**Hand-over after the visit to the grocery chain**

They want a self-driving robot that rolls along the aisles of open supermarkets and photographs the shelves. Gaps, wrong price labels and misplaced goods should turn up daily without staff walking rounds. They expect to take 200 a year.

- **Shelves:** up to 2.4 m high, photographed from the floor up in one pass, with the shelf front about 700 mm from the lenses. Some aisles are dim.
- **Range:** at least 1.5 km of shelf front and 2.5 hours per charge. The whole robot may draw 380 W while scanning, from a 25.6 V battery, which is their service firm's standard. It must go and charge itself; the charging stations will be made to suit.
- **Size:** at most 600 mm wide, 650 mm long and 2.05 m high. It must turn round on the spot in a 1.1 m aisle. At most 60 kg, as two people lift it into a van.
- **Floor:** dry, indoors, 15 to 30 °C, with ramps of 1:20 and door sills of 5 mm. It must not tip when it stops hard on a ramp.
- **People:** shoppers and children are about while it works. It must notice people and things on every side. If it still touches someone, it must stop at once and not press on. Anybody must be able to stop it by hand, and staff must be able to roll it away when it is switched off. It should show shoppers what it is doing.
- **Money:** works cost of 9,000 euros each, and no more than 60,000 euros for all tools before the first delivery.

How it is built, and by whom, is open.

---

Axes: x to the robot's left, y to its rear, z up from the floor. Sizes are in mm.

**1. What the aisle asks**
- 1.5 km in 2.5 h is 0.17 m/s. I choose 0.18 m/s, as the skirt allows no more than 0.19.
- I budget 52 kg, or 510 N. I expect the centre of mass about 480 high, 26 left of the middle and 160 behind the front axle.
- A 1:20 ramp takes 510 × 0.05 = 26 N, and rolling about 10 N more.

**2. Seven fixed cameras, not one that travels**
- A single camera on a lift would have to climb 1.25 m for every half metre of aisle. At 0.17 m/s that leaves 3 s, so it would move at over 0.4 m/s and blur its pictures.
- Seven cameras stand 208 apart, from 378 to 1,626 high, with six lamps between them.
- A level camera for the top shelf would stand above the 2.05 m limit. The highest one therefore looks up 30° and the two lowest look down 15°.
- The top of the shelf lies at atan((2,400 − 1,626) / 700) = 48°. With a 12 mm lens, the sensor must be at least 2 × 12 × tan 18° = 7.8 high.

**3. A mast that keeps the cameras in line**
- The seven cameras and six lamps sit on one 60 × 6.35 aluminium rail, drilled in one jig. It is located on an extruded spine by a dowel and a diamond pin.
- The spine is bolted to the deck and tied to the top shelf at about 665. A push of 55 N at 1.5 m bends it there by 55 × 0.835 = 46 N m, which is only a few MPa.

**4. Four wheels, driven at the front**
- One rear caster would be cheaper. With it trailing, the tipping line would pass about 80 from the centre of mass; two casters give about 170, or 160 when they are turned inward.
- Driven wheels amidships with casters at both ends would turn in less room, but on a sill or the foot of a ramp they can hang between the casters.
- With the driven wheels in the front corners, the rear swings out to about 480 from the axle's middle. The turning circle is about 960.

**5. Torque for the sill, not for the ramp**
- The 75 casters need the most. A 5 sill asks 0.58 of their load: 213 × 0.58 = 124 N, or 4.7 N m at each 150 driven wheel.
- A 70 W motor with a 53:1 gearhead gives 0.128 × 53 × 0.72 = 4.9 N m rated and 12.2 peak. The ramp needs 1.4 N m.
- The gearhead's shaft only turns the axle. Two 6002 bearings carry the wheel. Its centre lies 27.5 outside the outer one, which takes 160 × 42.5 / 15 = 450 N, far below its static rating of about 2,850 N.

**6. Sprung wheels that keep their grip**
- Each driven wheel sits on a milled arm, 105 from its pivot, with 15 of travel.
- The mast's side carries more, so its spring is pressed in by 13 and the other by 11. At about 7 N/mm, 13 gives 91 N, or 136 N at the wheel; the drive unit's own weight adds about 25 N.
- The rod inside each spring carries rubber buffers for both ends of travel.

**7. A skirt that gives way before the robot has stopped**
- A rigid skirt would leave everything to the sensors. This one floats on four rubber mounts and presses hollow contact strips on the deck's rim.
- It trips after 2.5 and has 11.5 left. From the 0.19 m/s limit, with 10 ms delay and 2.5 m/s² of braking, the robot needs 1.9 + 7.2 = 9.1. From 0.21 m/s it would need 10.9, with only 0.6 to spare.
- At 0.3 m/s it would need 21, so the safety relay caps the speed.
- The skirt stands 14 out from the light strip at front and rear, and swells under the mast to lead that by as much. With a lead of 5, a tall wall would reach the strip while the robot was still braking. At the sides the lead is at least 12; in a turn the tail stands 2.5 + 7 = 9.5 after the touch.
- Three lidars look through slits in a dark band above the skirt.

**8. Storeys that let the battery out**
- A welded frame needs a welding jig and straightening. Laser-cut plates on sawn posts need neither.
- The middle shelf stands so that the storeys above and below it are both 177.5 high. One post, used eight times, serves both.
- The pack is 138 high. It lifts through the belt plate and draws out to the rear under that shelf.

**9. Covers within the tool budget**
- The skin has eleven formed pieces, most of them bowed both ways. Injection tools for them would break the 60,000 euro limit, and folded sheet can't take the shape.
- I thermoform 3 ABS (2 for the band, clear acrylic for the display window) over simple raised tools and rout the openings. This asks for draft, round corners and seams; body and skirt halves part from a slight ridge at y = 0.
- The mast covers are fixed at their lowest screws and slide on shoulder screws above, as ABS grows more than the spine.

**10. Heat and current**
- Six lamps at 18 V and 1 A make 108 W. Two fans blow up the mast past all of them.
- Two more feed a duct along the image computer's fins. I estimate 8 l/s, so 110 W warms that air by about 11 K. A fifth fan empties the hood.
- Motor leads hang in loops behind the motors, so that the arms can swing. Lamp power and camera data climb on opposite sides of the spine in combs.

**Making, at 200 a year**
- Laser-cut, and folded where needed: deck, shelves, brackets, duct, battery tray.
- Sawn from profile: posts, spine, heat sinks.
- Milled or turned: arms, forks, hubs, axles, bushes.
- Moulded: polyurethane tyres, keyed into 18 blind holes of each hub.
- Printed: the sensor head.
- Bought: gearmotors, brakes, casters, battery, computers, cameras, lidars, screen, switches.

**Assembly and service**
1. With the deck on its back, fit forks, rods, springs and drive units. The rods' end screws draw the springs down.
2. Fit dock contacts, casters, driver, relay, lidars, contact strips and skirt rails.
3. Add the belt plate with its light strips, then the battery.
4. Build the mast on the bench and bolt it on.
5. Add the middle and top shelves, and tie the mast.
6. Connect the looms.
7. Fit the skirt, then plug in and fit the hood. Test brakes and stop circuit with the wheels raised, then fit the lower covers.

To change the battery, take off the rear cover and the hold-down strap.

**Check against the brief**
- *Shelf to 2.4 m in one pass:* to be tested, also in dim aisles; it depends on sensors at least 7.8 high.
- *2.5 h:* missed once the pack has aged. When new it lasts 25.6 × 40 / 380 = 2.7 h, but at 80% capacity 2.2 h. It needs 2.5 × 380 / 25.6 / 0.8 = 46.4 Ah. Packed as densely, they fill 6.3 × 1.16 = 7.3 l, and the tray, the hold-down and the cable lanes beside the pack must be laid out anew round them.
- *1.5 km:* missed once the pack has aged. In 2.5 h it makes 1.6 km, but in the 2.2 h at 80% capacity only 0.18 × 3.6 × 2.2 = 1.4 km. The 46.4 Ah would cure this too.
- *380 W at 25.6 V:* the voltage is met; the draw is to be measured.
- *Charges itself:* to be tested.
- *Size:* met, 550 × 568 × 1,830 against 600 × 650 × 2,050.
- *Turning in 1.1 m:* to be tested. The circle of about 0.96 m fits, but it leaves only 70 at each side, where stop fields that reach 300 beyond the skirt would bar the turn. Over the tail's swing the lidars' fields therefore narrow to 40 for the turn. At 20° a second the tail moves at 0.17 m/s and stands within 7, which leaves 33, or 0.2 s, for the lidars' own delay. With the base grown to 600 the rear swings out to about 495, which leaves 55.
- *60 kg:* 52 kg estimated, to be weighed.
- *Ramp:* met, 36 N against 130 N rated.
- *Sill:* to be tested; it needs a grip of 0.42 at the driven wheels going ahead. Astern it needs 0.54 and 5.3 N m a wheel, above the rated torque but within the peak, as the casters then carry more. Ballasted to 60 kg it asks 60 / 52 of that torque, 5.4 N m ahead and 6.1 astern, both above the rated torque and within the peak.
- *Hard stop on a ramp:* braking tips with 62 N m against 69 N m that hold. To be tested, as the margin is thin. At worst its casters lift: going over takes 510 × 0.019 = 9.7 J, and 52 × 0.19² / 2 is 0.9 J.
- *Notices all round:* missed for thin things at the front corners, else to be tested. Within about 55 of each front corner a post of the dark band hides 4.6° from the front lidar, a sliver 300 × tan 4.6° = 24 wide. A leg, which the trade takes as 70, shows beside it; a thinner thing there is met only by the skirt. That gap stays open: a further sensor must cover it, or the buyer must say whether the skirt will do.
- *Stops on touch:* missed above the skirt, else to be tested. The robot stands 2.5 + 9.1 = 11.6 after the skirt's first touch, and a tall wall would reach the light strip only after 14. Someone who leans in over the skirt touches the covers first, and there the need is missed: the depth sensors report to the navigation computer, not to the safety relay. Covers and mast must get touch sensing that opens the stop circuit.
- *Stopped by hand:* met. Stop buttons sit 750 high at the rear and on the hood's front, beside the display and away from the shelf. With the rear one alone, whoever meets the robot head-on would have to reach round it.
- *Rolled away when off:* to be tested. A key switch at the rear lifts the brakes, but the push must also turn the gearheads.
- *Shows what it does:* met by the screen and light strips.
- *15 to 30 °C:* to be tested.
- *9,000 and 60,000 euros:* not costed; pieces, assembly and tools must be before release. Formed covers, flat laser-cut plates, the shared post and bought drives serve both.
- *Weak spot:* a firm stand among shoppers is missed. A sideways push of about 55 N at 1.5 m tips it, or one from behind. The base must grow to the 600 limit, which widens the turn, and ballast low on the right, beside the centre of mass, must fill up the 60 kg; with the wheels about 25 further out and the weight brought 26 back to the middle, sideways that gives 588 × 0.21 / 1.5 = 82 N, but from behind only 588 × 0.16 / 1.5 = 63 N, as ballast further back would cost grip on the sills. The wheels take the motors, their leads' ways through the deck and the casters out with them, and all that has yet to be laid out. How much ballast the 60 kg allow shows only when the robot has been weighed with the larger pack. If tests ask for more, the mast must be shorter.

**Too easy to tip among shoppers**

The model that follows has neither the larger pack, nor the wider base with its ballast, nor touch sensing on covers and mast. All of these hold up its release, and so does the gap at the front corners.

design.py (build123d, millimetres) builds the pieces and their assembly, and ends with product, the parts list, where each made piece names the folder of its shop programs. Its other words: bodies: what moves as one, the first standing still; joins: how the copies of a body hold; joints: a tree, each at 0 in the pose drawn; stops: copies that meet at the end of a range; couples: gears, screws, belts and cables; rolls: how it runs on the floor; springs: their two ends; cables: drawn only; order: each copy with the way it comes from, and how far; show: about six seconds of the product at work; along: threaded on before the wire is fixed; yearly: how many are made in a year; spec: the ratings, loads, sizes and flows of such a product; drives: what moves each axis; unit: two parts of one bought reducer or screw. Part 1 of 5:

FILE: design.py
import functools
import math

from build123d import *


# Shelf-scanning robot. The display faces -y, the mast stands on the robot's left (+x) and the cover seams lie at y = 0.

# ---- Levels
HEIGHT = 1830
SKIRT_LOW, SKIRT_TOP = 48, 240
STRIP_LOW, STRIP_THICK = 262, 12
STRIP_TOP = STRIP_LOW + STRIP_THICK
SEAM, SEAM_GAP = 628, 2
MAST_TOP = 1710

# ---- Skin: (y, z) down the middle and (x, z) across it; the bows are how far a face falls back 300 from its middle
WALL, CORNER, JOINT_GAP, BOND = 3, 32, 1, 0.15
SEATED = WALL + 0.05
FRONT = [(-301, STRIP_LOW), (-269, SEAM), (-215, 915)]
REAR = [(239, STRIP_LOW), (213, SEAM), (200, 830)]
ROOF_MIDDLE = (-15, 895)
BROW, NAPE = 70, 36
FLANK_LOW, FLANK_SEAM = 250, 223
HOOD_FLANK = [(221.5, SEAM), (201, 780), (168, 940)]
BOW_REACH, END_BOW, SIDE_BOW, CROWN = 300, 28, 17, 10
SEAM_DRAFT, DRAFTED_BOW = 1.3, 9  # the halves leave their tools from a slight ridge at the seam
SKIRT_END_KNEE, SKIRT_END_TURN, SKIRT_SIDE_KNEE, SKIRT_SIDE_TURN, SKIRT_ROLL = 66, 48, 60, 28, 42
SKIRT_LEAD = 14  # the skirt stands so far out from the light strip, its whole stroke, and meets an obstacle first
SKIRT_HALF = FLANK_LOW + SKIRT_LEAD
FENDER_X, FENDER_Z, FENDER_HIGH, FENDER_ROUND, FENDER_SWEEP, FENDER_DRAFT = 286, 208, 44, 10, 30, 2.6  # it swells under the mast, to lead that too
BAND_INSET, BAND_LOW, BAND_ROUND, BAND_DRAFT, BAND_FLANGE, BAND_WALL = 14, 229, 4, 3, 34, 2
SLIT_HIGH, SLIT_SAW, SLIT_FRONT, SLIT_REAR = 10, 80, (185, -300), (105, 235, 240)  # the lidars' slits, by the path of the saw's centre
SLIT_X, SLIT_FLANKS = 257, {"front": (-236, -120), "rear": (45, 215)}
STRIP_WIDTH, STRIP_SCREW_INSET = 32, 22

# ---- Details of the covers
DISPLAY, DISPLAY_Z, DISPLAY_ROUND, DISPLAY_LAP = (194, 128), 767, 20, 10
NOTCH_HIGH, END_NOTCH, SIDE_NOTCH, NOTCH_RAMP, NOTCH_ROUND = 15, 118, (-195, 122), 25, 12
BAR, BAR_Z, BAR_PROUD, BAR_ROUND, BEAD_ROOT = (216, 22), 597, 10, 6, 1.5
PORT_X, PORT_Z, PORT_TOP, PORT_BOTTOM, PORT_HIGH = 12, 572, 36, 28, 22
PANEL_HALF, PANEL_TOP, PANEL_ROUND = 187, 183, 10
PANEL_SCREWS = [(x, z) for x in (-174, 174) for z in (152, 92)]
SEAM_SCREW_Z = (347, 452, 557)
POWER_BUTTON_AT, POWER_BUTTON_HOLE = (58, -72), 19
STOP_AT, PANEL_HOLE, PANEL_PLAY, PANEL_KEY = (0, 750), 22, 0.5, (3.2, 13)  # 22 mm holes to IEC 60947-5-1 in the rear, and their key's width and reach
RELEASE_AT = (0, 695)  # the brakes' key switch, in reach of whoever pushes the robot
FRONT_STOP_AT = (-140, 750)  # a second stop button, beside the display and away from the shelf
CONTROLS_AT, CONTROLS_SINK, CONTROLS_PITCH, FINGER_HOLES = (122, 395), 12, 48, (46, 30)  # main switch and reset, sunk behind the rear cover
REAR_VENT, REAR_VENT_X, REAR_VENT_Z = (80, 6), -27, range(459, 515, 11)  # the outlet of the image computer's duct
HOOD_VENT_AT = (-95, 755)  # the high outlet, in the hood's rear
DOCK_OPENING, DOCK_OPENING_Z = (128, 42), 136
ARCH_TOP, ARCH_SIDE, ARCH_REAR, ARCH_ROUND = 92, (105, 175), (120, 165), 20  # the skirt's rim rises over the casters, from and to these y and x

# ---- Mast covers
MAST_IN, MAST_OUT, MAST_HALF, MAST_WAIST, MAST_SHOULDER = 110, 268, 135, 97, 195
MAST_DRAFT, MAST_CORNER, MAST_SWEEP, MAST_EDGE = 2.6, 35, 70, 12
MAST_LOW = STRIP_LOW + 0.5
FACE_SPLIT = MAST_OUT - MAST_EDGE - 1
MAST_SCREW_Y, MAST_SCREW_Z = 19, range(362, 1600, 240)
SHOULDER, SHOULDER_SLOT = (5, WALL + 0.2), (5.5, 11)  # the lowest screw holds a cover; the others let it grow along the spine
VENT_Y, VENT_Z, VENT_SLOT = 22, range(1620, 1695, 7), (32, 4)
EYE_X = 226
EYES = [(EYE_X, 1463, 20, 20), (EYE_X, 1404, 22, 40), (EYE_X, 1372, 20, 16), (EYE_X + 4, 1325, 22, 16)]  # x, z, width, height
LEDGE_Z, LEDGE_HIGH, LEDGE_PROUD, LEDGE_FROM, LEDGE_TO = 1349, 22, 8, 124, 250
CABLE_GATE = (86, 619, 695)  # half width, sill and lintel of the way from body to mast
HEAD_X, HEAD_FRONT, HEAD_BACK, HEAD_HEEL, HEAD_STEP, HEAD_WALL = (182, 254), -86, -22, 58, 1738, 2.5

# ---- Stock and fits; all that follows lies under the covers
THIN, SHEET, SHELF, PLATE, SLAB = 1.52, 1.9, 3.04, 6.35, 12.7
PITCH = {3: 0.5, 4: 0.7, 5: 0.8, 6: 1, 8: 1.25}
CLEAR = {3: 3.4, 4: 4.5, 5: 5.5, 6: 6.6, 8: 9}
CLINCH_HOLE, STANDOFF_HOLE, STANDOFF_LONG, INSERT_HOLE, INSERT_FLANGE = 5.4, 4.2, 18, {3: 4, 4: 5}, (8, 1)
LEAD_IN, RUNNING, DOWEL, DOWEL_REACH, DIAMOND_SHANK = 0.5, 0.03, 6, 6, 4
BOARD, LONG_BOARD, BOARD_ROUND, THERMAL_PAD, PANE = 1.6, 2, 3, 0.5, 2

# ---- Running gear: a driven wheel in each front corner and a caster in each rear one
WHEEL_D, WHEEL_WIDE, WHEEL_X, AXLE_Y = 150, 32, 203, -182
AXLE_Z = WHEEL_D / 2
RIM_D, RIM_WALL, HUB_BOSS, HUB_WEB = 138, 12, 34, 6  # the rim bears the pressure of the tyre's mould
RIM_KEY, RIM_KEY_DEEP, RIM_KEY_COUNT, RIM_KEY_ROWS = 6, 4, 18, 14
ARM_X, ARM_THICK, ARM_LONG, ARM_BOSS, ARM_EYE, ARM_TAIL, ARM_LIP = 153, 30, 105, 50, 14, 10, 3
BEARING_BORE, BEARING_D, BEARING_WIDE, BEARING_GAP = 15, 32, 9, 6  # 6002-2RS to ISO 15, clearance C3
AXLE_SEAT, ARM_SEAT, END_FLOAT = BEARING_BORE + 0.01, BEARING_D + 0.01, 0.1  # m5 for the rings that turn, H7 for those that stand
INNER_LAND, OUTER_LAND, SPIGOT = 20, 27, 3
BEARING_AT = (SPIGOT, SPIGOT + BEARING_WIDE + BEARING_GAP)  # outward from the arm's inner face
SEAT_END = BEARING_AT[1] + BEARING_WIDE
HUB_AT, HUB_LONG = SEAT_END + BEARING_GAP, 31  # a second inner spacer passes the wheel screw's load from the hub to the bearing
KEY, KEY_LONG, KEY_SINK, KEY_AT = 5, 20, 3, 48  # DIN 6885 A 5 x 5 x 20
COUPLING_D, COUPLING_LONG, COUPLING_DEEP = 22, 25, 20
GEAR_SHAFT, GEAR_KEY, GEAR_KEY_TOP, GEAR_PILOT, GEAR_BOLTS, GEAR_D, GEAR_FLANGE = 12, 4, 7.8, 26, 39, 42, 6
SPACER_LONG, GEAR_LONG, MOTOR_LONG, BRAKE_LONG, ENCODER_LONG, MOTOR_D, MOTOR_SHAFT = 25, 64, 26, 18, 12, 45, 6
MOTOR_BOLTS, MOTOR_FLANGE, MOTOR_PILOT, BRAKE_CIRCLE = (56, 20), 3, 22, 18
SET_SCREW_AT, SET_SCREW_WAY = -13, 6
RATIO, MOTOR_TORQUE, MOTOR_PEAK, MOTOR_RPM, GEAR_EFFICIENCY = 53, 0.128, 0.32, 3200, 0.72
PIN_D, PIN_HEAD, PIN_GROOVE, CLIP_THICK = 12, 16, 9, 1.1  # groove for a DIN 6799 clip
BUSH_D, BUSH_LONG, BUSH_FLANGE, BUSH_LIP = 16, 12, 22, 2
TIGHT, PIN_PLAY = 0.06, 0.07  # pressing the bush in closes its bore by 0.03
FORK_GAP, FORK_CHEEK, FORK_LONG, FORK_WEB, FORK_BOLTS = ARM_THICK + 2 * BUSH_LIP + 0.2, 10, 44, 10, (18, 26)
FORK_WIDE, FORK_DOWEL = FORK_GAP + 2 * FORK_CHEEK, (21, -14)
DROOP, BUMP = 3.5, 4.7  # 15 mm at the wheel in all
SPRING_AHEAD, SPRING_D, SPRING_WIRE, SPRING_COILS, SPRING_CUP, SPRING_SINK = 52, 26, 2.8, 7, 27, 2
SPRING_FREE = {"left": 67, "right": 65}  # the mast's side carries more
ROD_D, ROD_HOLE, BUMP_D, REBOUND_D, REBOUND_THICK, BUFFER_BORE, STOP_WASHER = 9.525, 15, 18, 22, 5, 9.2, (25, 5.3, 1.5)  # 3/8 in drawn bar
CASTER_D, CASTER_WIDE, CASTER_TRAIL, CASTER_BOLTS, CASTER_PLATE = 75, 24, 25, 45, 4
CASTER_X, CASTER_Y = 195, 176

# ---- Frame
DECK_Z, MID_Z, TOP_Z = 112, 439.48, 620
DECK_TOP, BELT_Z, MID_TOP, TOP_TOP = DECK_Z + PLATE, STRIP_LOW - SHELF, MID_Z + SHELF, TOP_Z + SHELF
BELT_INSET, TOP_INSET = 4, 6
POST, POST_THREAD = 20, 16
POST_AT = [((150, -128), (200, 122)), ((160, -160), (176, 160)), ((130, -195), (146, 160))]  # front and rear on the deck, the belt plate and the middle shelf
MIDDLE_SHELF = ((-186, 186), (-215, 209))
SHORT_POST, LONG_POST = BELT_Z - DECK_TOP, MID_Z - STRIP_LOW
STRAP_WIDE, STRAP_FOOT, STRAP_HOLE, STRAP_Y = 22, 28, 18, (13, 151)
CLIP_HIGH, CLIP_SCREW_Z, CLIP_REAR_X, HOOD_LUG_X = 34, 646, 142, 150
LUG, LUG_HOLE, LUG_BEVEL = (23, 24, 30), 17, 10
SKIRT_LUG_REACH, SKIRT_LUG_HOLE, SKIRT_LUG_Y, MAST_LUG_Z = 38, 32, (22, 76), (330, 760, 1190, 1620)
MOUNT, MOUNT_AT, SKIRT_RAIL, SKIRT_ACCESS = (15, 30), (212, 85), ((203, 238), (-95, 95)), 11  # the skirt floats on rubber mounts, as a bumper
CONTACT_STRIP, STRIP_FOOT, STRIP_GAP = (14, 18), 6, 1  # the hollow strips that it presses: height and depth, their grip on the deck's rim, and their gap to the skirt
STRIP_END_REACH, STRIP_SIDE_RUN, STRIP_REAR_RUN = 175, (-95, 140), (68, 160)
DECK_INSET = WALL + STRIP_GAP + CONTACT_STRIP[1]  # from the skirt's outside
TAB, TAB_HOLE = (38, 14, 8), 9
RISERS, RISER_HOLE, RISER_BORE = {"front": (72, -125), "rear": (66, 150)}, 50, 44
MOTOR_WAYS, MOTOR_WAY_HOLE, MOTOR_WAY_BORE = {1: (118, -140), -1: (-118, -140)}, 24, 18
SPRING_SEAT = AXLE_Z - ARM_BOSS / 2 + ARM_TAIL - SPRING_SINK
SPRING_FITTED = DECK_Z - SPRING_SEAT
BUMP_LONG = round(SPRING_FITTED - (ARM_LONG + SPRING_AHEAD + BUMP_D / 2) * math.tan(math.radians(BUMP)), 1)
ROD_LONG = round(DECK_Z - AXLE_Z + ARM_BOSS / 2 + REBOUND_THICK + (ARM_LONG + SPRING_AHEAD + REBOUND_D / 2) * math.tan(math.radians(DROOP)), 1)

# ---- Equipment: size, place and the pattern of its screws
BATTERY, BATTERY_AT, BATTERY_PLAY = (170, 270, 138), (-75, 35), 1  # it lifts through the belt plate and draws out to the rear
GRIP_POCKET, GRIP_BAR, FLARE, FLARE_ANGLE = (100, 50, 45), 14, 14, 30
BATTERY_PAD, HOLD_DOWN_WIDE, HOLD_DOWN_BOLTS, BATTERY_STOP_HIGH = (140, 30, 6), 60, (204, 36), 25  # the pad is squeezed to 4
LIDAR, LIDAR_AT, LIDAR_SCAN, LIDAR_BOLTS, SCAN_Z = (60, 60, 86), (0, -228), 62, (44, 44), 247
TAIL_LIDAR, TAIL_LIDAR_AT, TAIL_LIDAR_SCAN, TAIL_LIDAR_BOLTS = (46, 44), (200, 186), 35, 20  # one in each rear corner, for the tail's swing and the way astern
TAIL_STAND_WIDE, TAIL_STAND_FOOT, TAIL_STAND_REACH, TAIL_STAND_HOLES = 30, 25, 24, [(-17, -8), (-17, 8)]
DRIVER, DRIVER_AT, DRIVER_BOLTS = (96, 76, 25), (-112, -228), (84, 60)
RELAY, RELAY_AT, RELAY_BOLTS = (96, 76, 23), (112, -228), (84, 60)
DOCK, DOCK_Y, DOCK_BOLTS, CONTACT_X, CONTACT_WIDE, CONTACT_LONG = (120, 22, 32), 220, 48, 26, 36, 42  # the contacts lie behind the skirt's stroke
IMAGE_PC, IMAGE_PC_AT, IMAGE_PC_BOLTS = (200, 230, 80), (-76, 30), (170, 200)
DUCT_X, DUCT_WIDE, DUCT_Y, DUCT_GAP, DUCT_LEAN = -56, 158, (-183, 211.5), 6, 4  # it leads the body fans' air along that computer's fins and out at the rear
DUCT_FOOT, DUCT_HOLE, DUCT_BOLTS, DUCT_OUTLET_HIGH, CHEEK, SEAL_RIM = 20, 12, 110, 62, 8, 9
NAV_PC, NAV_PC_AT, NAV_PC_BOLTS = (116, 160, 50), (-124, -92), (95, 130)
SWITCH, SWITCH_AT, SWITCH_BOLTS, SWITCH_ROWS = (96, 116, 52), (-6, 66), (76, 96), (17, 39)
ROUTER, ROUTER_AT, ROUTER_BOLTS = (84, 96, 30), (-126, 80), (64, 76)
FAN, FAN_THICK, FAN_BOLTS, GRILLE_SLOT, GRILLE_PITCH, GRILLE_SLOTS = 60, 25, 50, 6, 9, (34, 48, 54, 54, 48, 34)
BODY_FAN_Y, BODY_FAN_PITCH, FAN_LANES = -132, 66, (14, 10.5)
BODY_FANS, MAST_FANS, FILTER_THICK = [(DUCT_X + way * BODY_FAN_PITCH / 2, BODY_FAN_Y) for way in (-1, 1)], [(199, -80), (199, 80)], 5
DEPTH, DEPTH_FEET, DEPTH_BACK, DEPTH_Y, DEPTH_DIP = (110, 20, 24), 46, 16, (-248, 190), 45
POWER_BOARD, POWER_BOARD_AT = (180, 120), (-46, -172)
CONTROL_BOARD, CONTROL_BOARD_AT = (100, 70), (68, 0)  # it lies lengthwise, beside the duct
LAMP_DRIVER, LAMP_DRIVER_AT = (90, 130), (-5, -85)
LCD, LCD_BACK, VESA, LAMP_BOARD, BOARD_MARGIN = (230, 150, 28), 40, (75, 75), (120, 90), 5  # the screen hangs on VESA MIS-D 75
DISPLAY_BOLT_Y, DISPLAY_BOLTS = -210, [PORT_X - DEPTH_BACK, PORT_X + DEPTH_BACK]

# ---- Inside the mast
FOOT_X, FOOT_HALF, FOOT_BOLTS, FOOT_DOWELS = (78, 154), 85, [(x, y) for x in (94, 126) for y in (-72, 72)], [(96, -20), (96, 20)]  # the round dowel and the diamond pin
SPINE_BACK, SPINE_HALF, SPINE_LAND, SPINE_LOW, SPINE_TOP = 154, 35, 12, DECK_TOP + SLAB, 1600
SPINE_PORTS = [(x, y) for x in (121, 147.5) for y in (-28.5, 28.5)]
SPINE_SIDE_X = 134
RAIL_WIDE, RAIL_LOW, RAIL_TOP = 60, 263, 1684
RAIL_FACE = SPINE_BACK + PLATE
CAMERA, CAMERA_LONG, CAMERA_NOSE, CAMERA_BOLTS, CAMERA_X = 29, 38, 7, 24, 207
CAMERA_FIRST, CAMERA_PITCH, CAMERA_AIMS, RANGER_Z = 378, 208, (-15, -15, 0, 0, 0, 15, 30), 300
CAMERA_Z = [CAMERA_FIRST + k * CAMERA_PITCH for k in range(len(CAMERA_AIMS))]
LAMP_Z = [z + CAMERA_PITCH / 2 for z in CAMERA_Z[:-1]]
BRACKET_HIGH, BRACKET_BOLTS, BRACKET_BOLT_Y, RAIL_BOLT_OFF = 75, 64, 2, 46
ANGLE_PLUG, PLUG_WAY = (18, 14, 12), ((-3, 16), 46)  # the RJ45 plug behind a camera, and the y and height of its way through bracket and rail
RAIL_BOLT_Z = [z + RAIL_BOLT_OFF for z in CAMERA_Z[:-1]] + [CAMERA_Z[-1] - RAIL_BOLT_OFF]
RAIL_DOWEL_Z = [LAMP_Z[3], LAMP_Z[0]]  # the round dowel near the rail's middle, and the diamond pin; heat sinks shut them in
RAIL_CLEAR = 5.8  # for M5, ISO 273 coarse
SINK_WIDE, SINK_LONG, SINK_REACH, SINK_BASE, SINK_FIN, SINK_FINS = 130, 96, 85, 4.5, (20, 2), (22, 31, 40, 48, 64)
SINK_BOLTS = [(-13, -30), (13, 30)]
LAMP_OPENING, LENS_OPENING, PANE_LAP, BAFFLE, BAFFLE_ROUND = (122, 84), 44, 6, (80, 15, 8), 2
MAST_SENSOR, MAST_SENSOR_Z, MAST_SENSOR_BACK, MAST_SENSOR_BOLTS = (40, 176, 28), 1395, 99, 40
HEAD_DECK, HEAD_PLATE_LOW, HEAD_PLATE_BOLTS = 1691, 1612, [(y, z) for y in (-22, 22) for z in (1624, 1668)]
HEAD_BOSSES = [(x, y) for x in (HEAD_X[0] + 6, HEAD_X[1] - 6) for y in (HEAD_FRONT + 6, HEAD_HEEL - 6)]
HEAD_UNIT_X, HEAD_UNIT_Y, HEAD_RANGER_Z, HEAD_CAMERA_Z, HEAD_FOOT_BOLTS = 230, -58, 1760, 1806, [(204, -56), (232, -56)]
HEAD_WAY, HEAD_WAY_HOLE, HEAD_WAY_BORE = (212, -31), 20, 16
LANE_FIRST, LANE_PITCH, LANE_X = 46, 4.5, {4: 186, 3: 196}  # the cables beside the spine, in one row for each thickness
COMB_Z, COMB_THICK, COMB_BACK, COMB_REACH, COMB_PRONG, COMB_SQUEEZE, COMB_SCREW_X = (524, 754, 1124, 1494), 8, 8, 90, 7, 0.5, (130, 139)
TIE_BOLT_Z, TIE_FOOT_BOLTS = (650, 680), [(80, -18), (80, 18)]
SPINE_WAY = ((FOOT_X[0] - 4, RAIL_FACE + 3), (-FOOT_HALF - 4, FOOT_HALF + 4))  # through the belt plate
FOAM, FOAM_SQUEEZE, FAN_LEAD_AT = 12, 0.5, (158, 65)  # foam shuts this way and the cable gate, so that the fans' air passes all lamps
FOAM_SLIT, GATE_LEVELS = 3.5, [TOP_TOP + z for z in SWITCH_ROWS]

DRILL_POINT = math.tan(math.radians(31))
STANDING = (Align.CENTER, Align.CENTER, Align.MIN)
HANGING = (Align.CENTER, Align.CENTER, Align.MAX)
FLIP = Rot(180, 0, 0)


# ======== The skin as formulas

def tan(degrees):
    return math.tan(math.radians(degrees))


def on_arc(points, v):
    """The first coordinate of the arc through three points, where its second one is v."""
    arc = Edge.make_three_point_arc(*points)
    centre = arc.arc_center
    return centre.X + math.copysign(math.sqrt(arc.radius ** 2 - (v - centre.Y) ** 2), points[1][0] - centre.X)


def bow(size, u):
    return size * (u / BOW_REACH) ** 2


def end_y(way, x, z):
    """The front (way -1) or the rear (way 1)."""
    return on_arc(FRONT if way < 0 else REAR, z) - way * bow(END_BOW, x)


def ridge(way, y):
    """How far the side of a front or rear half has fallen back from the seam."""
    return way * y * tan(SEAM_DRAFT) + bow(DRAFTED_BOW, y)


def skirt_y(way, x):
    return end_y(way, x, STRIP_LOW) + way * SKIRT_LEAD


def skirt_x(way, y):
    return SKIRT_HALF - ridge(way, y)


def lower_x(z):
    return FLANK_LOW + (FLANK_SEAM - FLANK_LOW) * (z - STRIP_LOW) / (SEAM - STRIP_LOW)


def hood_x(y, z):
    return on_arc(HOOD_FLANK, z) - bow(SIDE_BOW, y)


def roof_points(x):
    """Rear corner, middle and front corner of the roof at x."""
    rear, middle, front = (z - bow(CROWN, x) for z in (REAR[2][1], ROOF_MIDDLE[1], FRONT[2][1]))
    return [(end_y(1, x, rear), rear), (ROOF_MIDDLE[0], middle), (end_y(-1, x, front), front)]


def tangent(surface, u, v, outward):
    """The place on a surface, with z along its outward normal and x along u."""
    point = lambda du, dv: Vector(surface(u + du, v + dv))
    along = point(1, 0) - point(-1, 0)
    normal = along.cross(point(0, 1) - point(0, -1))
    return Plane(point(0, 0), along, normal if normal.dot(Vector(outward)) > 0 else -normal).location


def on_end(way, x, z):
    return tangent(lambda u, v: (u, end_y(way, u, v), v), x, z, (0, way, 0))


def on_skirt_front(x, z):
    return tangent(lambda u, v: (u, skirt_y(-1, u), v), x, z, (0, -1, 0))


def on_roof(x, y):
    return tangent(lambda u, v: (u, v, on_arc([p[::-1] for p in roof_points(u)], v)), x, y, (0, 0, 1))


def normal(place):
    return Plane(place).z_dir


def lean(place):
    return math.degrees(math.asin(normal(place).Z))


def footing(place, level, inset=SEATED):
    """The place on a level where a bracket stands that lies against the wall behind place; x points at the wall."""
    out = normal(place)
    level_out = Vector(out.X, out.Y, 0).normalized()
    point = place.position - out * inset
    point += level_out * (point.Z - level) * tan(lean(place))
    return Plane((point.X, point.Y, level), level_out, (0, 0, 1)).location


def on_lower_side(side, y, z):
    return tangent(lambda u, v: (side * (lower_x(v) - ridge(math.copysign(1, y), u)), u, v), y, z, (side, 0, 0))


def on_skirt_side(side, y):
    return tangent(lambda u, v: (side * skirt_x(math.copysign(1, y), u), u, v), y, DECK_TOP, (side, 0, 0))


def on_hood_side(y):
    return tangent(lambda u, v: (hood_x(u, v), u, v), y, CLIP_SCREW_Z, (1, 0, 0))


def on_mast_inside(y, z):
    return tangent(lambda u, v: (MAST_IN + abs(u) * tan(MAST_DRAFT), u, v), y, z, (-1, 0, 0))


def facing(point, direction, across=None):
    return Plane(point, across, direction).location if across else Plane(point, z_dir=direction).location


def xy(place):
    return place.position.X, place.position.Y


def corners(centre, pattern):
    return [(centre[0] + i * pattern[0] / 2, centre[1] + j * pattern[1] / 2) for i in (-1, 1) for j in (-1, 1)]


def board_holes(size, centre=(0, 0)):
    return corners(centre, (size[0] - 2 * BOARD_MARGIN, size[1] - 2 * BOARD_MARGIN))


def board_thick(size):
    """Long boards are thicker, as plugs and fuses are pushed in far from a screw."""
    return LONG_BOARD if size[0] > 150 else BOARD


def up(points, z):
    return [Pos(x, y, z) for x, y in points]


def down(points, z):
    return [Pos(x, y, z) * FLIP for x, y in points]


# ======== Places that several pieces share

SIDES, HANDS, ENDS = (1, -1), ("left", "right"), ("front", "rear")
ARM_MIDDLE = ARM_X + ARM_THICK / 2
PIVOT_Y = AXLE_Y + ARM_LONG
AXLES = [facing((side * ARM_X, AXLE_Y, AXLE_Z), (side, 0, 0), (0, side, 0)) for side in SIDES]
PIVOTS = [facing((side * ARM_X, PIVOT_Y, AXLE_Z), (side, 0, 0), (0, side, 0)) for side in SIDES]
FORK_AT = [(side * ARM_MIDDLE, PIVOT_Y) for side in SIDES]
SPRING_AT = [(side * ARM_MIDDLE, AXLE_Y - SPRING_AHEAD) for side in SIDES]
CASTER_AT = [(side * CASTER_X, CASTER_Y) for side in SIDES]
SET_SCREW = facing((0, GEAR_SHAFT / 2, SET_SCREW_AT), (0, 1, 0))
GEAR_HOLES = corners((0, 0), (GEAR_BOLTS, GEAR_BOLTS))
FORK_HOLES = [p for centre in FORK_AT for p in corners(centre, FORK_BOLTS)]
FORK_PINS = [facing((way * FORK_DOWEL[0], way * FORK_DOWEL[1], 0), (0, 0, -1), (*FORK_DOWEL, 0)) for way in (1, -1)]  # the round one and the diamond
FORK_DOWELS, FORK_DIAMONDS = ([fork * pin for fork in up(FORK_AT, DECK_Z)] for pin in FORK_PINS)
FOOT_DIAMOND = facing((*FOOT_DOWELS[1], DECK_TOP), (0, 0, 1), (0, 1, 0))  # relieved toward the round dowel
CASTER_HOLES = [p for centre in CASTER_AT for p in corners(centre, (CASTER_BOLTS, CASTER_BOLTS))]
POSTS = [[(side * x, y) for side in SIDES for x, y in level] for level in POST_AT]

STRAP_WALLS = [on_lower_side(side, way * y, STRIP_TOP) for way in (-1, 1) for side, y in zip((-1, 1), STRAP_Y)]
STRAPS = [footing(wall, STRIP_TOP) for wall in STRAP_WALLS]
STRAP_LEAN, STRAP_HIGH = lean(STRAP_WALLS[0]), TOP_Z - STRIP_TOP
STRAP_TOP_X = -STRAP_HIGH * tan(STRAP_LEAN)
STRAP_FEET = [xy(strap * Pos(-STRAP_HOLE, 0)) for strap in STRAPS]
STRAP_HEADS = [xy(strap * Pos(STRAP_TOP_X - STRAP_HOLE, 0)) for strap in STRAPS]
STRIP_HOLES = [(x, end_y(way, x, STRIP_LOW) - way * STRIP_SCREW_INSET) for way in (-1, 1) for x in (-165, 165)]


def up_the_leg(leaning, high):
    """The place on the outside of a leg that leans inward from the origin."""
    return Pos(-high * tan(leaning), 0, high) * Rot(0, 90 - leaning, 0)


STRAP_SCREWS = [up_the_leg(STRAP_LEAN, z - STRIP_TOP) for z in SEAM_SCREW_Z]
SEAM_SCREWS = [strap * hole * Pos(0, 0, SEATED) for strap in STRAPS for hole in STRAP_SCREWS]
SIDE_CLIP_WALLS = [on_hood_side(y + math.copysign(1, y)) for _, y in STRAP_HEADS[1::2]]
REAR_CLIP_WALLS = [on_end(1, side * CLIP_REAR_X, CLIP_SCREW_Z) for side in SIDES]
SIDE_CLIP_LEAN, REAR_CLIP_LEAN = lean(SIDE_CLIP_WALLS[0]), lean(REAR_CLIP_WALLS[0])
SIDE_CLIPS, REAR_CLIPS = ([footing(wall, TOP_TOP) for wall in walls] for walls in (SIDE_CLIP_WALLS, REAR_CLIP_WALLS))
SIDE_CLIP_HOLE = (SIDE_CLIPS[0].inverse() * Pos(*STRAP_HEADS[1])).position
REAR_CLIP_FEET = [xy(clip * Pos(-STRAP_HOLE, 0)) for clip in REAR_CLIPS]
HOOD_SCREWS = [clip * up_the_leg(leaning, CLIP_SCREW_Z - TOP_TOP) * Pos(0, 0, SEATED)
               for clips, leaning in ((SIDE_CLIPS, SIDE_CLIP_LEAN), (REAR_CLIPS, REAR_CLIP_LEAN)) for clip in clips]

SKIRT_MOUNTS, SKIRT_RAIL_Z = [(side * MOUNT_AT[0], way * MOUNT_AT[1]) for side in SIDES for way in (-1, 1)], DECK_TOP + MOUNT[1]
SKIRT_LUGS = [footing(on_skirt_side(side, way * y), SKIRT_RAIL_Z + SHELF + INSERT_FLANGE[1], WALL + BOND) for way in (-1, 1) for side in SIDES for y in SKIRT_LUG_Y]
SKIRT_HOLES = [xy(lug * Pos(-SKIRT_LUG_HOLE, 0)) for lug in SKIRT_LUGS]
HOOD_LUG_WALLS = [on_end(-1, side * HOOD_LUG_X, CLIP_SCREW_Z) for side in SIDES]
HOOD_LUGS, HOOD_LUG_LEAN = [footing(wall, TOP_TOP + INSERT_FLANGE[1], WALL + BOND) for wall in HOOD_LUG_WALLS], lean(HOOD_LUG_WALLS[0])
HOOD_LUG_HOLES = [xy(lug * Pos(-LUG_HOLE, 0)) for lug in HOOD_LUGS]
PANEL_SEATS = [on_skirt_front(x, z) for x, z in PANEL_SCREWS]
MAST_LUGS = [facing((MAST_OUT - WALL, way * (MAST_HALF - WALL - BOND), z), (-1, 0, 0), (0, way, 0)) for way in (-1, 1) for z in MAST_LUG_Z]
FACE_SCREWS = [lug * Pos(-LUG_HOLE, 0, -WALL) * FLIP for lug in MAST_LUGS]
MAST_SCREWS, MAST_SLIDES = ([on_mast_inside(way * MAST_SCREW_Y, z) for way in (-1, 1) for z in levels] for levels in (MAST_SCREW_Z[:1], MAST_SCREW_Z[1:]))
POWER_BUTTON, STOP_BUTTON, RELEASE_BUTTON = on_roof(*POWER_BUTTON_AT), on_end(1, *STOP_AT), on_end(1, *RELEASE_AT)
FRONT_STOP = on_end(-1, *FRONT_STOP_AT)
RELEASE_KEY = Pos(PANEL_KEY[1] - PANEL_KEY[0] / 2, 0)
HOOD_VENT = on_end(1, *HOOD_VENT_AT)
HOOD_FAN = HOOD_VENT * Pos(0, 0, -WALL - bow(END_BOW, FAN / 2)) * FLIP
VENT_SCREWS = [HOOD_VENT * Pos(*p, -bow(END_BOW, FAN_BOLTS / 2 - CLEAR[4])) for p in corners((0, 0), (FAN_BOLTS, FAN_BOLTS))]
CONTROLS_WALL, CONTROLS_DROP = on_end(1, *CONTROLS_AT), MID_Z - CONTROLS_AT[1]
SWITCH_BRACKET, CONTROLS_LEAN = footing(CONTROLS_WALL, MID_Z, CONTROLS_SINK) * FLIP, -lean(CONTROLS_WALL)
CONTROL_SEATS = [up_the_leg(CONTROLS_LEAN, CONTROLS_DROP) * Pos(0, way * CONTROLS_PITCH / 2) for way in (-1, 1)]
MAIN_SWITCH, RESET_BUTTON = (SWITCH_BRACKET * seat for seat in CONTROL_SEATS)
CONTROL_FEET = [(-STRAP_FOOT, way * CONTROLS_PITCH / 2) for way in (-1, 1)]
CONTROL_HOLES = [xy(SWITCH_BRACKET * Pos(*p)) for p in CONTROL_FEET]

BATTERY_Z = DECK_TOP + THIN
BATTERY_END = BATTERY[1] / 2 + BATTERY_PLAY
TRAY_REACH, TRAY_BOLTS = BATTERY_END + STRAP_FOOT, (HOLD_DOWN_BOLTS[1], 2 * (BATTERY_END + STRAP_HOLE))
HOLD_DOWN_HOLES = corners(BATTERY_AT, HOLD_DOWN_BOLTS)
LIDAR_Z, LIDAR_STAND, LIDAR_FEET = SCAN_Z - LIDAR_SCAN, (76, 64), (106, 44)
TAIL_STAND_RISE = SCAN_Z - TAIL_LIDAR_SCAN - DECK_TOP - SHELF
TAIL_STANDS = [facing((side * (TAIL_LIDAR_AT[0] - TAIL_STAND_REACH), TAIL_LIDAR_AT[1], DECK_TOP), (0, 0, 1), (side, 0, 0)) for side in SIDES]
TAIL_SEAT, TAIL_LIDAR_HOLES = Pos(TAIL_STAND_REACH, 0, TAIL_STAND_RISE + SHELF), [(way * TAIL_LIDAR_BOLTS / 2, 0) for way in (-1, 1)]
TAIL_FEET = [xy(stand * Pos(*p)) for stand in TAIL_STANDS for p in TAIL_STAND_HOLES]
DUCT, DUCT_LONG, DUCT_HIGH = Pos(DUCT_X, DUCT_Y[1], MID_TOP) * Rot(0, 0, 90), DUCT_Y[1] - DUCT_Y[0], IMAGE_PC[2] + DUCT_GAP + THIN
DUCT_FEET = corners((-DUCT_LONG / 2, 0), (DUCT_LONG - 2 * DUCT_HOLE, DUCT_BOLTS))
DUCT_HOLES = [xy(DUCT * Pos(*p)) for p in DUCT_FEET]
DUCT_OUTLET, OUTLET_SIZE = up_the_leg(DUCT_LEAN, DUCT_HIGH / 2) * Pos(0, DUCT_X - REAR_VENT_X), (DUCT_OUTLET_HIGH, REAR_VENT[0])
DOCK_HOLES = [(side * DOCK_BOLTS, DOCK_Y) for side in SIDES]
CONTACTS = [Pos(side * CONTACT_X, DOCK_Y + DOCK[1] / 2 + SHEET, DECK_TOP + DOCK[2] + SHEET) * Rot(0, 0, 90) for side in SIDES]
CONTACT_FIXINGS, CONTACT_POST = [Pos(-DOCK[1] / 2 - SHEET, side * CONTACT_WIDE / 4) for side in SIDES], Pos(8 - CONTACT_LONG, 0)
DISPLAY_WALL = on_end(-1, 0, DISPLAY_Z)
DISPLAY_STAND, DISPLAY_LEAN = footing(DISPLAY_WALL, TOP_TOP, LCD_BACK), lean(DISPLAY_WALL)
DISPLAY_SEAT = DISPLAY_STAND.inverse() * DISPLAY_WALL * Pos(0, 0, -LCD_BACK)
DISPLAY_HOLES = [(x, DISPLAY_BOLT_Y) for x in DISPLAY_BOLTS]
DEPTH_PLACES = [Pos(0, y, TOP_TOP) * Rot(0, 0, turn) for y, turn in zip(DEPTH_Y, (0, 180))]
DEPTH_HOLES = [xy(place * Pos(side * DEPTH_FEET, 0)) for place in DEPTH_PLACES for side in SIDES]
PORT_STAND, PORT_DROP = facing((PORT_X, -268, TOP_Z), (0, 0, -1), (0, -1, 0)), 19
PORT_SEAT = up_the_leg(DEPTH_DIP, PORT_DROP)


def aimed(z, aim=0):
    """A camera's place: x along its view, the origin on its axis at the front screw."""
    return Pos(CAMERA_X, 0, z) * Rot(0, -aim, 0)


CAMERAS = [aimed(z, aim) for z, aim in zip(CAMERA_Z, CAMERA_AIMS)]
BRACKET_Z = [RANGER_Z, *CAMERA_Z]
BRACKETS = [facing((RAIL_FACE, -CAMERA / 2 - SHEET, z), (1, 0, 0), (0, -1, 0)) for z in BRACKET_Z]
BRACKET_HOLES = [(BRACKET_BOLT_Y, z + way * BRACKET_BOLTS / 2) for z in BRACKET_Z for way in (-1, 1)]
LAMPS = [facing((RAIL_FACE + SINK_REACH, 0, z), (1, 0, 0), (0, 1, 0)) for z in LAMP_Z]
SINK_HOLES = [(y, z + dz) for z in LAMP_Z for y, dz in SINK_BOLTS]
LENS_Z = [RANGER_Z] + [z + round((MAST_OUT - CAMERA_X) * tan(aim)) for z, aim in zip(CAMERA_Z, CAMERA_AIMS)]
MAST_SENSOR_STANDS = [facing((SPINE_BACK, way * SPINE_HALF, MAST_SENSOR_Z), (0, way, 0), (1, 0, 0)) for way in (-1, 1)]
MAST_SENSOR_FEET = [(SPINE_SIDE_X - SPINE_BACK, way * MAST_SENSOR_BOLTS / 2) for way in (-1, 1)]
MAST_SENSOR_HOLES = [(EYE_X - SPINE_BACK, way * MAST_SENSOR_BOLTS / 2) for way in (-1, 1)]
COMBS = [Pos(0, 0, z) * turn for turn in (FLIP, Pos()) for z in COMB_Z]
COMB_HOLES = [facing((x, SPINE_HALF, 0), (0, 1, 0)) for x in COMB_SCREW_X]
SPINE_FRONT = MAST_IN + WALL + SPINE_LAND * tan(MAST_DRAFT)
HEAD_STAND = facing((HEAD_UNIT_X - CAMERA_BOLTS / 2, HEAD_UNIT_Y - CAMERA / 2 - SHEET, HEAD_DECK), (0, 0, 1), (0, -1, 0))
HEAD_UNITS = [Pos(HEAD_UNIT_X, HEAD_UNIT_Y, z) for z in (HEAD_RANGER_Z, HEAD_CAMERA_Z)]


# ======== Features

def holes(places, d, depth=40):
    """Through holes, reaching depth to either side of each place."""
    with Locations(*places):
        Hole(d / 2, depth)


def spun(outline):
    """The half section (radius, z) of a round piece."""
    with BuildSketch(Plane.XZ, mode=Mode.PRIVATE) as section:
        Polygon(*outline, align=None)
    return section.sketch


def tapped(places, d, depth):
    """Blind threads down from each place, drilled three pitches deeper."""
    core, floor = (d - PITCH[d]) / 2, -depth - 3 * PITCH[d]
    with BuildPart(mode=Mode.PRIVATE) as tap:
        revolve(spun([(0, 0), (d / 2, 0), (d / 2, -depth), (core, -depth), (core, floor), (0, floor - core * DRILL_POINT)]), Axis.Z)
    with Locations(*places):
        add(tap.part, mode=Mode.SUBTRACT)


def dowel_holes(places, depth):
    """Reamed down from each place, and drilled 1 deeper."""
    r, core = DOWEL / 2, DOWEL / 2 - 0.1
    with BuildPart(mode=Mode.PRIVATE) as reamer:
        revolve(spun([(0, 0), (r, 0), (r, -depth), (core, -depth), (core, -depth - 1), (0, -depth - 1 - core * DRILL_POINT)]), Axis.Z)
    with Locations(*places):
        add(reamer.part, mode=Mode.SUBTRACT)


def sockets(places, d, depth):
    with Locations(*places):
        Cylinder(d / 2, depth, align=HANGING, mode=Mode.SUBTRACT)


def countersinks(places, d, depth):
    with Locations(*places):
        Cone(d / 2 - depth, d / 2, depth, align=HANGING, mode=Mode.SUBTRACT)


def bowed(points, radii, inset=0):
    """An outline, anticlockwise: corner, middle of a side (None if it is straight), corner and so on, with its corners rounded."""
    ring = [p and Vector(*p) for p in points] * 2
    sides = [Edge.make_three_point_arc(*ring[k:k + 3]) if points[k + 1] else Edge.make_line(ring[k], ring[k + 2]) for k in range(0, len(points), 2)]
    inward = lambda side, t: Vector(0, 0, 1).cross(side.tangent_at(t))
    tips = [side @ 0 + (inward(last, 1) + inward(side, 0)) * inset / (1 + inward(last, 1).dot(inward(side, 0))) for last, side in zip(sides[-1:] + sides, sides)]
    with BuildSketch(mode=Mode.PRIVATE) as outline:
        with BuildLine():
            for side, start, end in zip(sides, tips, tips[1:] + tips):
                if side.geom_type == GeomType.LINE:
                    Line(start, end)
                else:
                    ThreePointArc(start, side @ 0.5 + inward(side, 0.5) * inset, end)
        make_face()
        for tip, radius in zip(tips, radii):
            if radius:
                fillet(outline.vertices().sort_by_distance(tip)[0], radius - inset)
    return outline.sketch


def rounded(points, radii, inset=0):
    """A polygon, anticlockwise, with one radius or a radius for each corner."""
    return bowed([item for p in points for item in (p, None)], radii if isinstance(radii, (list, tuple)) else [radii] * len(points), inset)


def plan(z, inset):
    """The body's outline at a level of the lower covers, drawn in by inset."""
    tips = {}
    for way in (-1, 1):
        x = lower_x(z)
        for _ in range(4):
            y = end_y(way, x, z)
            x = lower_x(z) - bow(SIDE_BOW, y)
        tips[way] = (x, y)
    (fx, fy), (rx, ry) = tips[-1], tips[1]
    points = [(-fx, fy), (0, end_y(-1, 0, z)), (fx, fy), (lower_x(z), 0), (rx, ry), (0, end_y(1, 0, z)), (-rx, ry), (-lower_x(z), 0)]
    return bowed(points, [max(CORNER, inset + 10)] * 4, inset)


def skirt_plan(inset):
    """The skirt's outline at the deck, drawn in by inset."""
    flanks = []
    for way in (-1, 1):
        x = SKIRT_HALF
        for _ in range(4):
            y = skirt_y(way, x)
            x = skirt_x(way, y)
        flanks += [(skirt_x(way, y / 2), y / 2), (x, y)][::way]
    left = [*flanks[:2], (SKIRT_HALF, 0), *flanks[2:]]
    return bowed([*left, (0, skirt_y(1, 0)), *[(-x, y) for x, y in left[::-1]], (0, skirt_y(-1, 0))], (CORNER, 0, CORNER) * 2, inset)


def bend_radius(thick):
    return thick if thick < SHELF else 4


def folded(line, thick, wide):
    """Sheet folded along y. line: (x, z) along one face, with the metal on its left."""
    points = [Vector(*p) for p in line]
    ways = [(b - a).normalized() for a, b in zip(points, points[1:])]
    lefts = [Vector(-w.Y, w.X) for w in ways]
    inner = [p + (a + b) * thick / (1 + a.dot(b)) for p, a, b in zip(points, lefts[:1] + lefts, lefts + lefts[-1:])]
    turns = [a.cross(b).Z > 0 for a, b in zip(ways, ways[1:])]
    radii = [0, *(bend_radius(thick) + thick * left for left in turns), 0, 0, *(bend_radius(thick) + thick * (not left) for left in turns[::-1]), 0]
    with BuildPart(mode=Mode.PRIVATE) as strip:
        extrude(Plane.XZ * rounded([tuple(p)[:2] for p in points + inner[::-1]], radii), wide / 2, both=True)
    return strip.part


def round_tips(part, thick, radius=3):
    """Rounds the corners of a folded piece's blank."""
    convex = [e for e in part.edges().filter_by(GeomType.LINE) if abs(e.length - thick) < 1e-3 and abs(e.tangent_at(0).Y) < 1e-3]
    fillet(convex, radius)


def pierce(sketch, plane, reach):
    """Cuts an outline from a plane outward."""
    extrude(plane * sketch, reach, dir=plane.z_dir, mode=Mode.SUBTRACT)


def window(centre, size, radius):
    with BuildSketch(mode=Mode.PRIVATE) as opening:
        with Locations(centre):
            if size[0] == size[1] == 2 * radius:
                Circle(radius)
            elif min(size) == 2 * radius:
                SlotOverall(max(size), min(size), rotation=90 * (size[1] > size[0]))
            else:
                RectangleRounded(*size, radius)
    return opening.sketch


def span(x, y, radius):
    return window(((x[0] + x[1]) / 2, (y[0] + y[1]) / 2), (x[1] - x[0], y[1] - y[0]), radius)


def grille(x, y):
    """The slots over a fan, too narrow for a finger."""
    return [window((x, y + GRILLE_PITCH * (k - (len(GRILLE_SLOTS) - 1) / 2)), (long, GRILLE_SLOT), GRILLE_SLOT / 2) for k, long in enumerate(GRILLE_SLOTS)]


def clip_to(x=(-999, 999), y=(-999, 999), z=(0, 2 * HEIGHT), mode=Mode.INTERSECT):
    with Locations((min(x), min(y), min(z))):
        Box(*(abs(b - a) for a, b in (x, y, z)), align=(Align.MIN,) * 3, mode=mode)


# Planes that look at the robot from outside, with their second axis up
FROM_FRONT, FROM_REAR = Plane.XZ, Plane((0, 0, 0), (-1, 0, 0), (0, 1, 0))
FROM_LEFT, FROM_RIGHT = Plane.YZ, Plane((0, 0, 0), (0, -1, 0), (-1, 0, 0))


# ======== Covers: thermoformed ABS, trimmed on the router

def shell_form(long_section, cross_section, stations, inset, low, high):
    """A body bowed both ways: one loft gives its ends and roof, the other its sides, and they meet in round corners."""
    with BuildPart(mode=Mode.PRIVATE) as form:
        loft([Plane.YZ.offset(x) * long_section(x, inset) for x in (-BOW_REACH, 0, BOW_REACH)])
        loft([Plane.XZ.offset(-y) * cross_section(y, inset) for y in stations], mode=Mode.INTERSECT)
        on_cap = lambda e: any(all(abs((e @ t).Y - y) < 0.01 for t in (0, 0.5, 1)) for y in stations[::2])
        between = [e for e in form.edges() if abs(e.center().X) > 100 and low < e.center().Z < high and not on_cap(e)]
        fillet([e for e in between if abs((e @ 0).Z - (e @ 1).Z) > 0.5], CORNER - inset)
    return form.part


BODY_FOOT = 200


def body_section(x, inset):
    rear, middle, front = roof_points(x)
    end = lambda way, z: (end_y(way, x, z), z)
    return bowed([end(1, BODY_FOOT), end(1, SEAM), rear, middle, front, end(-1, SEAM), end(-1, BODY_FOOT), None], (0, NAPE, BROW, 0), inset)


def half_stations(way):
    return sorted(way * y for y in (-30, 150, 330))


@functools.cache
def hood_form(inset):
    def across(y, inset):
        side = [(hood_x(y, z), z) for z in (SEAM - 80, HOOD_FLANK[1][1], HOOD_FLANK[2][1])]
        return bowed([*side, None, *[(-x, z) for x, z in side[::-1]], None], (), inset)
    return shell_form(body_section, across, (-BOW_REACH, 0, BOW_REACH), inset, SEAM - 60, HEIGHT)


def blend(form, inset):
    """Rounds the root of the bead that was added last."""
    fillet(form.edges(Select.NEW), BEAD_ROOT + inset)


def grip_bar(inset):
    with BuildPart(mode=Mode.PRIVATE) as bar:
        with Locations((0, end_y(-1, 0, BAR_Z) - BAR_PROUD + inset, BAR_Z)):
            Box(BAR[0] - 2 * inset, 40, BAR[1] - 2 * inset, align=(Align.CENTER, Align.MIN, Align.CENTER))
        fillet(bar.edges(), BAR_ROUND - inset)
    return bar.part


@functools.cache
def lower_form(way, inset):
    def across(y, inset):
        side = [(lower_x(z) - ridge(way, y), z) for z in (BODY_FOOT + 20, SEAM + 60)]
        return rounded([*side, *[(-x, z) for x, z in side[::-1]]], 0, inset)
    with BuildPart(mode=Mode.PRIVATE) as form:
        add(shell_form(body_section, across, half_stations(way), inset, BODY_FOOT + 40, SEAM))
        if way < 0:
            add(grip_bar(inset))
            blend(form, inset)
    return form.part


def fender(way, inset):
    """The swelling under the mast; it narrows away from the seam, to leave its tool."""
    past, root, knee = half_stations(1)[0], SKIRT_HALF - 2 * FENDER_ROUND - WALL, FENDER_X - MAST_HALF * tan(SEAM_DRAFT)
    outline = [(root, past - inset), (FENDER_X - past * tan(SEAM_DRAFT), past - inset), (knee, MAST_HALF), (root, MAST_HALF + knee - root)]
    with BuildPart(mode=Mode.PRIVATE) as half:
        extrude(rounded(outline, (0, 0, FENDER_SWEEP, 0), inset), FENDER_HIGH, dir=(0, 0, 1))
        split(bisect_by=Plane(Pos(0, 0, FENDER_HIGH / 2 - inset) * Rot(-FENDER_DRAFT, 0, 0)), keep=Keep.BOTTOM)
        fillet([e for e in half.faces().sort_by(Axis.Z)[-1].edges() if e.center().X > root + inset + 1 and e.center().Y > 0], FENDER_ROUND - inset)
        mirror(about=Plane.XY)
    return Pos(0, 0, FENDER_Z) * (half.part if way > 0 else half.part.mirror(Plane.XZ))

@functools.cache
def skirt_form(way, inset):
    low, high = SKIRT_LOW - 20, SKIRT_TOP + 40
    def tub(left, right, knee, turn, low):
        tuck = (knee - low) * tan(turn)
        return [(left + tuck, low), (right - tuck, low), (right, knee), (right, high), (left, high), (left, knee)], (0, 0, SKIRT_ROLL, 0, 0, SKIRT_ROLL)
    along = lambda x, inset: rounded(*tub(skirt_y(-1, x), skirt_y(1, x), SKIRT_END_KNEE, SKIRT_END_TURN, low - 10), inset)
    def across(y, inset):
        points, radii = tub(-skirt_x(way, y), skirt_x(way, y), SKIRT_SIDE_KNEE, SKIRT_SIDE_TURN, low)
        return rounded([(x, min(z, high - 10)) for x, z in points], radii, inset)
    with BuildPart(mode=Mode.PRIVATE) as form:
        add(shell_form(along, across, half_stations(way), inset, low + 5, high - 20))
        add(fender(way, inset))
        fillet([e for e in form.edges(Select.NEW) if way * e.center().Y > 0], BEAD_ROOT + inset)
    return form.part


def mast_plan(inset, proud=0, past=20):
    """The mast's front half, running past the seam; proud pushes its front forward."""
    slope = tan(MAST_DRAFT)
    points = [(MAST_IN - past * slope, past), (MAST_IN + MAST_WAIST * slope, -MAST_WAIST - proud), (MAST_SHOULDER, -MAST_HALF - proud), (MAST_OUT, -MAST_HALF - proud), (MAST_OUT, past)]
    return rounded(points, (0, MAST_CORNER, MAST_SWEEP, MAST_EDGE + 0.5, 0), inset)


def ledge(inset):
    with BuildPart(mode=Mode.PRIVATE) as band:
        extrude(Pos(0, 0, LEDGE_Z) * mast_plan(inset, LEDGE_PROUD), LEDGE_HIGH / 2 - inset, both=True)
        clip_to(x=(LEDGE_FROM + inset, LEDGE_TO - inset), y=(-999, -40))
        rims = [e for e in band.edges() if e.center().Y < -MAST_WAIST + 10 and not (e.geom_type == GeomType.LINE and abs(e.tangent_at(0).Z) > 0.5 and LEDGE_FROM + 6 < e.center().X < LEDGE_TO - 6)]
        fillet(rims + list(band.edges().filter_by(Axis.Y).filter_by(lambda e: abs(e.center().X - (LEDGE_FROM + LEDGE_TO) / 2) > 55)), BAR_ROUND - inset)
    return band.part


@functools.cache
def mast_form(way, inset):
    """Half of the mast, its top falling from the seam by the draft."""
    with BuildPart(mode=Mode.PRIVATE) as form:
        extrude(Pos(0, 0, MAST_LOW - 40) * mast_plan(inset), MAST_TOP, dir=(0, 0, 1))
        split(bisect_by=Plane(Pos(0, 0, MAST_TOP - inset) * Rot(MAST_DRAFT, 0, 0)), keep=Keep.BOTTOM)
        fillet(form.faces().sort_by(Axis.Z)[-1].edges().sort_by(Axis.Y)[:-1], MAST_EDGE - inset)
        if way < 0:
            add(ledge(inset))
            blend(form, inset)
    return form.part if way < 0 else form.part.mirror(Plane.XZ)


def notch(a, b):
    """A long notch in the hood's lower edge: finger grip and air inlet; at front and rear a depth sensor looks through it."""
    low, high = SEAM + SEAM_GAP / 2, SEAM + SEAM_GAP / 2 + NOTCH_HIGH
    return rounded([(a - NOTCH_RAMP, low - NOTCH_HIGH), (b + NOTCH_RAMP, low - NOTCH_HIGH), (b - NOTCH_RAMP, high), (a + NOTCH_RAMP, high)], (0, 0, NOTCH_ROUND, NOTCH_ROUND))


def mast_gap():
    """The mast's outline with a joint's gap round it, open to the left."""
    slope = tan(MAST_DRAFT)
    half = [(MAST_IN + MAST_WAIST * slope, -MAST_WAIST), (MAST_SHOULDER, -MAST_HALF), (MAST_OUT - 20, -MAST_HALF)]
    return rounded([(MAST_IN, 0), *half, *[(x, -y) for x, y in half[::-1]]], (100, MAST_CORNER, MAST_SWEEP, 0, 0, MAST_SWEEP, MAST_CORNER), -JOINT_GAP)


MAST_CLEAR = MAST_HALF + JOINT_GAP
HOOD_SHOULDER = 818


def hood_cuts():
    """What the router takes out: the plane from which it is cut outward, and its outline there."""
    return {"display": (FROM_FRONT.offset(205), window((0, DISPLAY_Z), DISPLAY, DISPLAY_ROUND)),
            "front notch": (FROM_FRONT.offset(250), notch(-END_NOTCH, END_NOTCH)),
            "rear notch": (FROM_REAR.offset(195), notch(-END_NOTCH, END_NOTCH)),
            **{f"grille {k + 1}": (FROM_REAR.offset(190), slot) for k, slot in enumerate(grille(-HOOD_VENT_AT[0], HOOD_VENT_AT[1]))},
            "side notch": (FROM_RIGHT.offset(200), notch(-SIDE_NOTCH[1], -SIDE_NOTCH[0])),
            "mast side": (FROM_LEFT.offset(175), span((-MAST_CLEAR, MAST_CLEAR), (SEAM - 15, HOOD_SHOULDER + 10), 9)),
            "mast top": (Plane.XY.offset(HOOD_SHOULDER), mast_gap())}


def make_hood():
    with BuildPart() as hood:
        add(hood_form(0))
        add(hood_form(WALL), mode=Mode.SUBTRACT)
        clip_to(z=(SEAM + SEAM_GAP / 2, HEIGHT))
        for plane, outline in hood_cuts().values():
            pierce(outline, plane, 120)
        holes(HOOD_SCREWS + VENT_SCREWS, CLEAR[4], 10)
        holes([POWER_BUTTON], POWER_BUTTON_HOLE + PANEL_PLAY, 10)
        holes([RELEASE_BUTTON * RELEASE_KEY], PANEL_KEY[0], 10)
        holes([STOP_BUTTON, FRONT_STOP, RELEASE_BUTTON], PANEL_HOLE + PANEL_PLAY, 10)
    return hood.part


def make_display_window():
    half_x, half_z = (size / 2 + DISPLAY_LAP for size in DISPLAY)
    with BuildPart() as pane:
        add(hood_form(WALL + BOND))
        add(hood_form(WALL + BOND + PANE), mode=Mode.SUBTRACT)
        clip_to((-half_x, half_x), (-999, 0), (DISPLAY_Z - half_z, DISPLAY_Z + half_z))
    return pane.part


def lower_cuts(way):
    reach = (way * MAST_CLEAR, -way * 45)
    cuts = {"mast side": (FROM_LEFT.offset(205), span(sorted(reach), (STRIP_TOP - 12, SEAM + 12), 9))}
    if way < 0:
        low, high = PORT_Z - PORT_HIGH / 2, PORT_Z + PORT_HIGH / 2
        points = [(PORT_X - PORT_BOTTOM / 2, low), (PORT_X + PORT_BOTTOM / 2, low), (PORT_X + PORT_TOP / 2, high), (PORT_X - PORT_TOP / 2, high)]
        cuts["sensor port"] = (FROM_FRONT.offset(265), rounded(points, 4.5))
    else:
        cuts.update({f"vent {k + 1}": (FROM_REAR.offset(205), window((-REAR_VENT_X, z), REAR_VENT, REAR_VENT[1] / 2)) for k, z in enumerate(REAR_VENT_Z)})
        for name, seat, d in zip(("main switch", "reset"), (MAIN_SWITCH, RESET_BUTTON), FINGER_HOLES):
            x, _, z = (seat * Pos(0, 0, CONTROLS_SINK)).position
            cuts[name] = (FROM_REAR.offset(205), window((-round(x), round(z)), (d, d), d / 2))
    return cuts


def half_of(way, items):
    return items[:len(items) // 2] if way < 0 else items[len(items) // 2:]


def lower_cover(way):
    with BuildPart() as cover:
        add(lower_form(way, 0))
        add(lower_form(way, WALL), mode=Mode.SUBTRACT)
        clip_to(y=(way * JOINT_GAP / 2, way * 999), z=(STRIP_TOP + 0.3, SEAM - SEAM_GAP / 2))
        for plane, outline in lower_cuts(way).values():
            pierce(outline, plane, 60)
        holes(half_of(way, SEAM_SCREWS), CLEAR[4], 10)
    return cover.part


def make_front_cover():
    return lower_cover(-1)


def make_rear_cover():
    return lower_cover(1)


def panel_outline(grow):
    return span((-PANEL_HALF - grow, PANEL_HALF + grow), (SKIRT_LOW - 22, PANEL_TOP + grow), PANEL_ROUND + grow)


def arch(ramp, way):
    """Half of the arch over a caster: a ramp, and a level that runs out past the corner."""
    (foot, top), below, end = ramp, 15, SKIRT_HALF + 15
    points = [(foot - below * (top - foot) / (ARCH_TOP - SKIRT_LOW), SKIRT_LOW - below), (end, SKIRT_LOW - below), (end, ARCH_TOP), (top, ARCH_TOP)]
    return rounded([(way * u, z) for u, z in points][::way], (0, 0, 0, ARCH_ROUND)[::way])


def skirt_cuts(way):
    if way < 0:
        return {"panel opening": (FROM_FRONT.offset(262), panel_outline(JOINT_GAP))}
    cuts = {"dock opening": (FROM_REAR.offset(230), window((0, DOCK_OPENING_Z), DOCK_OPENING, 5))}
    for side, hand, flank in zip(SIDES, HANDS, (FROM_LEFT, FROM_RIGHT)):
        cuts[f"{hand} arch, rear"] = (FROM_REAR.offset(195), arch(ARCH_REAR, -side))
        cuts[f"{hand} arch, side"] = (flank.offset(210), arch(ARCH_SIDE, side))
    return cuts


def skirt(way):
    with BuildPart() as half:
        add(skirt_form(way, 0))
        add(skirt_form(way, WALL), mode=Mode.SUBTRACT)
        clip_to(y=(way * JOINT_GAP / 2, way * 999), z=(SKIRT_LOW, SKIRT_TOP))
        for plane, outline in skirt_cuts(way).values():
            pierce(outline, plane, 60)
    return half.part


def make_front_skirt():
    return skirt(-1)


def make_rear_skirt():
    return skirt(1)
